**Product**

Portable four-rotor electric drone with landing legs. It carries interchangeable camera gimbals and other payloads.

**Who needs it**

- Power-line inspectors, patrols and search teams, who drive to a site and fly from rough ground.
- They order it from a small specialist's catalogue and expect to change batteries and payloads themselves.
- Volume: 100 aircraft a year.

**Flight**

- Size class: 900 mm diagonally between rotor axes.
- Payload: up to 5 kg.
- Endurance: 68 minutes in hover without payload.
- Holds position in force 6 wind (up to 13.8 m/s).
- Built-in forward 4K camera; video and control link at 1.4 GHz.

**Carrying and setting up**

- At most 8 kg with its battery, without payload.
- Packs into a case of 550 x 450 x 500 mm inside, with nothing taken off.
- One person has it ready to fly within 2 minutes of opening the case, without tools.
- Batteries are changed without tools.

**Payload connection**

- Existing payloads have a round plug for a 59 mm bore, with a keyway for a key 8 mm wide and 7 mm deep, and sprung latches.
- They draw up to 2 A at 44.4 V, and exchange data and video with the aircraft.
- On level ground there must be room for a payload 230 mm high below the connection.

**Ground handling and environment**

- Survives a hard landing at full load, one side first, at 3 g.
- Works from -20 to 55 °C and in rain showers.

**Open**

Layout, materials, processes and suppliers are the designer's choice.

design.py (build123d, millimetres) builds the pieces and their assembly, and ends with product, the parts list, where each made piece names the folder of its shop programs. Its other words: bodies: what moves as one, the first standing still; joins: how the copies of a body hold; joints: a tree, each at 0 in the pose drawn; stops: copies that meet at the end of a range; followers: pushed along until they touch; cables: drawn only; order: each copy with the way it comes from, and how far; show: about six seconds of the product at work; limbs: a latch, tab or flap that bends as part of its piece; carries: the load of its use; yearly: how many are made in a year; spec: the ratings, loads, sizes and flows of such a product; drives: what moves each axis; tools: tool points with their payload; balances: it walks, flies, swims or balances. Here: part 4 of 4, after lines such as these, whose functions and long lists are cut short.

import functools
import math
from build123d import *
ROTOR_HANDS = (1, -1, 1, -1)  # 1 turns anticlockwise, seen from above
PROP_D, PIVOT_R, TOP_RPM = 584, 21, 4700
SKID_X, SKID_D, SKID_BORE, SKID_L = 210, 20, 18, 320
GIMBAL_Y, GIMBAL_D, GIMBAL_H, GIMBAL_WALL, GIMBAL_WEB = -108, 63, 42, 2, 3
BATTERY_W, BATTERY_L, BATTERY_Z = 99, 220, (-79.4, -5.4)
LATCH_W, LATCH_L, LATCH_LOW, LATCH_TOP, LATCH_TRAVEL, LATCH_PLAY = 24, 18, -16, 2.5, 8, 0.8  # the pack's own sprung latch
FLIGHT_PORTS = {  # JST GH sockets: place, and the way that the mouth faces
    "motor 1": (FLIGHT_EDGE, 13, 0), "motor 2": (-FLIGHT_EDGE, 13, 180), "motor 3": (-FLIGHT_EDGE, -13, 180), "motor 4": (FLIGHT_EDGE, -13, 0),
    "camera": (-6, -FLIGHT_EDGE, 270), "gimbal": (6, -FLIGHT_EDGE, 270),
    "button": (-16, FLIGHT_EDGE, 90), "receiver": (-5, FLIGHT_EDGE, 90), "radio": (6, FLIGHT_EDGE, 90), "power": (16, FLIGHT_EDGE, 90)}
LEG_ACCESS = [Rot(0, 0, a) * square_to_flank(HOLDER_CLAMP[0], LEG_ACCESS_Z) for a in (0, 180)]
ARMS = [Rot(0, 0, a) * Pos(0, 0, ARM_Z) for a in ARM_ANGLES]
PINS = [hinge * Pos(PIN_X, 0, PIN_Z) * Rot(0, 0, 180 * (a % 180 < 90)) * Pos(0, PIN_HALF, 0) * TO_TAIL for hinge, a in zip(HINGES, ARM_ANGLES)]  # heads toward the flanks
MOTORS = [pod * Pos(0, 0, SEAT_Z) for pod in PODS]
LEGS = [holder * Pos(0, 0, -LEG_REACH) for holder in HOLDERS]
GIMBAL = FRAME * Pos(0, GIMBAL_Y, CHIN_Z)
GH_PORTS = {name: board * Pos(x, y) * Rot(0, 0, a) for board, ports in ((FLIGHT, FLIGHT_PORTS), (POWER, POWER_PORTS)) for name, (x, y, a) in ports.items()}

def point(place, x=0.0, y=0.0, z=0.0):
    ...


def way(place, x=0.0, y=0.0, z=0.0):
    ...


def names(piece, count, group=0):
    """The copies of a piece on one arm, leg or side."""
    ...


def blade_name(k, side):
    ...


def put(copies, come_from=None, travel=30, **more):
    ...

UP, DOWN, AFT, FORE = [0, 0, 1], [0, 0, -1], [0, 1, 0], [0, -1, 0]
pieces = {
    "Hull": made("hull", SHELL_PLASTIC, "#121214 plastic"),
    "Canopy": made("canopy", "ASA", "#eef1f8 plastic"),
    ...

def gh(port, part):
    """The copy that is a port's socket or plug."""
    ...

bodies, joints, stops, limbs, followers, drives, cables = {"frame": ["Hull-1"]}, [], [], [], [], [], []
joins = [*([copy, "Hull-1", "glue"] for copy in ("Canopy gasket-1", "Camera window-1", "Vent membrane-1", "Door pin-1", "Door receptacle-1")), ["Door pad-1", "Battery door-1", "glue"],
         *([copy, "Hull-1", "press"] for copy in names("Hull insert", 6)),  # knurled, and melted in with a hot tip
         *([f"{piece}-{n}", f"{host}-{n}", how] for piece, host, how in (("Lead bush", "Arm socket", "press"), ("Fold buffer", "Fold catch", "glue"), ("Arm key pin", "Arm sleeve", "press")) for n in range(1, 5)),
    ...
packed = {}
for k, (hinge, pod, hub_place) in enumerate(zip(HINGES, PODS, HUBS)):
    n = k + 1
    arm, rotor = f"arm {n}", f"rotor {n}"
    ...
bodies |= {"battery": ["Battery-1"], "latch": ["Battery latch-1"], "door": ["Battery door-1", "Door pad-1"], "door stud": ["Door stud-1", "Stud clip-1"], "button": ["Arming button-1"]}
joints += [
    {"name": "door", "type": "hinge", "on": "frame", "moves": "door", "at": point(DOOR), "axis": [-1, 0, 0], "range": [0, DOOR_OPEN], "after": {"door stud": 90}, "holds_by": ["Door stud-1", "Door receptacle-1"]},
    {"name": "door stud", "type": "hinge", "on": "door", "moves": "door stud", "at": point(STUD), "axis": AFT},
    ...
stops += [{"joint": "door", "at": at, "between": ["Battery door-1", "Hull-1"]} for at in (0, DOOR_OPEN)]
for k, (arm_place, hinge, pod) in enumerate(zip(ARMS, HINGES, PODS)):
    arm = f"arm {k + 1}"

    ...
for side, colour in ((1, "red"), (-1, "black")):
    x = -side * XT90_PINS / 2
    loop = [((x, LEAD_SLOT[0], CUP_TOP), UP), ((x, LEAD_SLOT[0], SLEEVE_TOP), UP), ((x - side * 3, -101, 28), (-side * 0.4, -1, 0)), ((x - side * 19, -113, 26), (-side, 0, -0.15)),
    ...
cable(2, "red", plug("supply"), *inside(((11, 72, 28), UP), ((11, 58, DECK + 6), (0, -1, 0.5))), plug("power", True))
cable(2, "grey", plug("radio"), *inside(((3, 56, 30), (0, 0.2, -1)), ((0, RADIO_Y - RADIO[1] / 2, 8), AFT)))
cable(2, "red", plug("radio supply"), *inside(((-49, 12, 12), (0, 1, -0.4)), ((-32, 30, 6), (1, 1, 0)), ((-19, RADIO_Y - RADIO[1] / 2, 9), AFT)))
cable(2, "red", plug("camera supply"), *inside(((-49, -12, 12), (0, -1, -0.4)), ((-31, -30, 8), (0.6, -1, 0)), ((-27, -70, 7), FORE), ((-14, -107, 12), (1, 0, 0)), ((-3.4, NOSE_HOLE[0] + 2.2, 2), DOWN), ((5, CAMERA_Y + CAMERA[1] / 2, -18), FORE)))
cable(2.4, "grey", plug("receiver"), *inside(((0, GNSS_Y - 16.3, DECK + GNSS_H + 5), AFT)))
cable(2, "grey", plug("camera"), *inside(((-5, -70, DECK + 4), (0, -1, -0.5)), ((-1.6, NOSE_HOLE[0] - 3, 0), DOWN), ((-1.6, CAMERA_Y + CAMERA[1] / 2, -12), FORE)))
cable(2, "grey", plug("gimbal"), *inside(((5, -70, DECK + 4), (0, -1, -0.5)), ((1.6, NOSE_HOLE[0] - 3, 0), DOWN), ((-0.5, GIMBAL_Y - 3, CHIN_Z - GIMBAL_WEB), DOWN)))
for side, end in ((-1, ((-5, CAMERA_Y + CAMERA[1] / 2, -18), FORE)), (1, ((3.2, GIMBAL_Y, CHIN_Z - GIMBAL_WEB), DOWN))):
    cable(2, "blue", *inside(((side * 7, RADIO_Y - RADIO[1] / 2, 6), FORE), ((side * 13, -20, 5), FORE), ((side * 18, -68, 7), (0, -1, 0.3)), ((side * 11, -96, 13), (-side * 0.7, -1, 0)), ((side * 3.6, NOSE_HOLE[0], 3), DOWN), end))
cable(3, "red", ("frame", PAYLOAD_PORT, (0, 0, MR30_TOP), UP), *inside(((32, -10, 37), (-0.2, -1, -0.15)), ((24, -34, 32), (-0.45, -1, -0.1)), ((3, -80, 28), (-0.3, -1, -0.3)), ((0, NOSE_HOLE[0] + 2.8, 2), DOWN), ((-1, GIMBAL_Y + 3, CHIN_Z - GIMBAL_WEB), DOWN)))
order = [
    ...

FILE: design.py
    put("@upper deck", UP, 40), put(names("Socket screw, thread lock", 16, 1) + names("Holder screw, thread lock", 4, 1) + names("Canopy post", 2) + names("Canopy post", 2, 2), UP),
    put(names("Socket screw, thread lock", 16), DOWN),
    put("@flight board", UP), put("Satellite receiver-1", UP), put(names("Flight board screw, thread lock", 4) + names("Receiver screw, nylon patch", 3, 1), UP),
    {"group": "gimbal socket", "steps": [put("Gimbal socket-1"), put("Gimbal contacts-1", DOWN, 50), put(names("Contact screw, nylon patch", 2), UP)]},
    put("@gimbal socket", DOWN), put(names("Gimbal screw, nylon patch", 4), DOWN, 50)]
for k, leg in enumerate(LEGS):
    n = k + 1
    order += [{"group": f"leg {n}", "steps": [
        put(f"Skid tee-{n}"), put(f"Skid tube-{n}", AFT, SKID_L), put(f"Foot-{2 * n - 1}", way(leg, y=1)), put(f"Foot-{2 * n}", way(leg, y=-1)), put(f"Leg tube-{n}", way(leg, z=1), 40),
        put(names("Tee nut", 2, k), way(leg, x=-1)), put(names("Tee screw, thread lock", 2, k), way(leg, x=1))]},
        put(f"@leg {n}", way(leg, z=-1), 50), put(f"Leg screw, thread lock-{n}", way(leg, x=1), 60), put(f"Blanking plug-{n}", way(LEG_ACCESS[k], z=1), 10)]
for k, arm in enumerate(ARMS):
    n, outward, port, starboard = k + 1, way(arm, x=1), way(arm, y=1), way(arm, y=-1)
    order += [
        {"group": f"lamp {n}", "steps": [put(f"Lamp lens-{n}"), put(f"Navigation lamp-{n}", way(arm, x=-1))]},
        {"group": f"pod {n}", "steps": [
            put(f"Motor mount-{n}"), put([f"Motor base-{n}", f"Motor stator-{n}", *names("Motor bearing", 2, k), f"Motor bell-{n}"], UP), put(names("Motor screw, thread lock", 4, k), DOWN),
            put(f"Speed controller-{n}", DOWN), put(names("Controller screw, thread lock", 2, k), DOWN),
            put(f"Pod cover right-{n}", starboard, 50), put(f"@lamp {n}", port, 40), put(f"Pod cover left-{n}", port, 50), put(names("Pod screw", 2, k), port, 40)]},
        {"group": f"arm {n}", "steps": [
            put(f"Arm sleeve-{n}"), put(f"Arm key pin-{n}", port), put(f"Collar O-ring-{n}", outward, 40), put(f"Lock collar-{n}", outward, 50), put(f"Arm tube-{n}", outward, 40),
            put(f"@pod {n}", outward, 60), put(f"Locating screw, thread lock-{n}", DOWN), put(names("Clamp screw, thread lock", 4, k), UP)]},
        put(f"@arm {n}", outward, 40), put(f"Hinge pin-{n}", way(PINS[k], z=1)), put(f"Pin clip-{n}", DOWN, 15),
        {"group": f"catch {n}", "steps": [put(f"Fold catch-{n}"), put(f"Fold buffer-{n}", DOWN, 15)]}, put(f"@catch {n}", DOWN, 15), put(f"Catch screw, nylon patch-{n}", DOWN),
        put(f"Lead bush-{n}", path=[way(arm, x=-30), [0, 0, 60]]), put(f"Arm power plug-{n}", path=[way(arm, x=9), [0, 0, 60]])]
order += [
    *(put(gh(port, "plug"), path=[way(GH_PORTS[port], x=5), [0, 0, 20]]) for port in FLIGHT_PORTS), put(names("Aerial", 2), DOWN),
    put("Canopy gasket-1", UP, 50), put("Canopy-1", UP, 50), put(names("Sealing washer", 6), UP), put(names("Canopy screw, nylon patch", 6), UP),
    put("Battery-1", AFT, BATTERY_L + 30), put("Battery latch-1", path=[[0, 0, -LATCH_TRAVEL], [0, 40, 0]]),  # the latch comes in with its pack, pressed down, and springs up at the end
    {"group": "door", "steps": [put("Battery door-1"), put("Door pad-1", FORE), put("Door stud-1", AFT), put("Stud clip-1", [-1, 0, 0], 15)]}, put("@door", AFT), put("Door pin-1", [1, 0, 0], 80)]
for k in range(4):  # each propeller is built from a matched pair of blades, and balanced before it goes on
    n, washers = k + 1, names("Friction washer", 4, k)
    order += [{"group": f"propeller {n}", "steps": [
        put(f"Propeller hub-{n}"), put(washers[::2], UP), put([blade_name(k, side) for side in (0, 1)], UP), put(washers[1::2], UP),
        put(names("Blade spring washer", 2, k), UP), put(f"Propeller strap-{n}", UP), put(names("Pivot screw, thread lock", 2, k), UP)]},
        put(f"@propeller {n}", UP), put(names("Hub screw, thread lock", 2, k), UP)]


def spin(turns):
    return {f"rotor {k + 1}": 360 * turns * hand for k, hand in enumerate(ROTOR_HANDS)}


product = {
    "name": "Folding quadcopter drone, 900 mm",
    "yearly": 100,
    "pieces": pieces, "bodies": bodies, "joins": joins, "joints": joints, "stops": stops, "limbs": limbs, "followers": followers, "drives": drives, "cables": cables, "order": order,
    "balances": True,
    "tools": [{"on": "Gimbal socket-1", "at": point(GIMBAL, z=-GIMBAL_H), "payload_kg": 5}],
    "carries": [{"on": ["Gimbal socket-1"], "newtons": 49}],
    "show": [{"move": spin(5), "seconds": 2.5, "steady": True}, {"move": packed, "seconds": 0.8}, {"move": {f"fold {n}": 90 for n in range(1, 5)}, "seconds": 1},
             {"move": {f"fold {n}": 0 for n in range(1, 5)}, "seconds": 1}, {"move": dict.fromkeys(packed, 0), "seconds": 0.8}, {"move": spin(8), "seconds": 1.5, "steady": True}],
    "spec": {"grams": 7000, "volts": 44.4, "watts": 600, "run_hours": 1.13, "use": "outdoor", "celsius": [-20, 55], "rpm": TOP_RPM,
             "loads": [{"on": "Motor mount-1", "newtons": 100, "way": UP, "at": point(MOTORS[0])}]},  # 30 N m on a locked arm
}
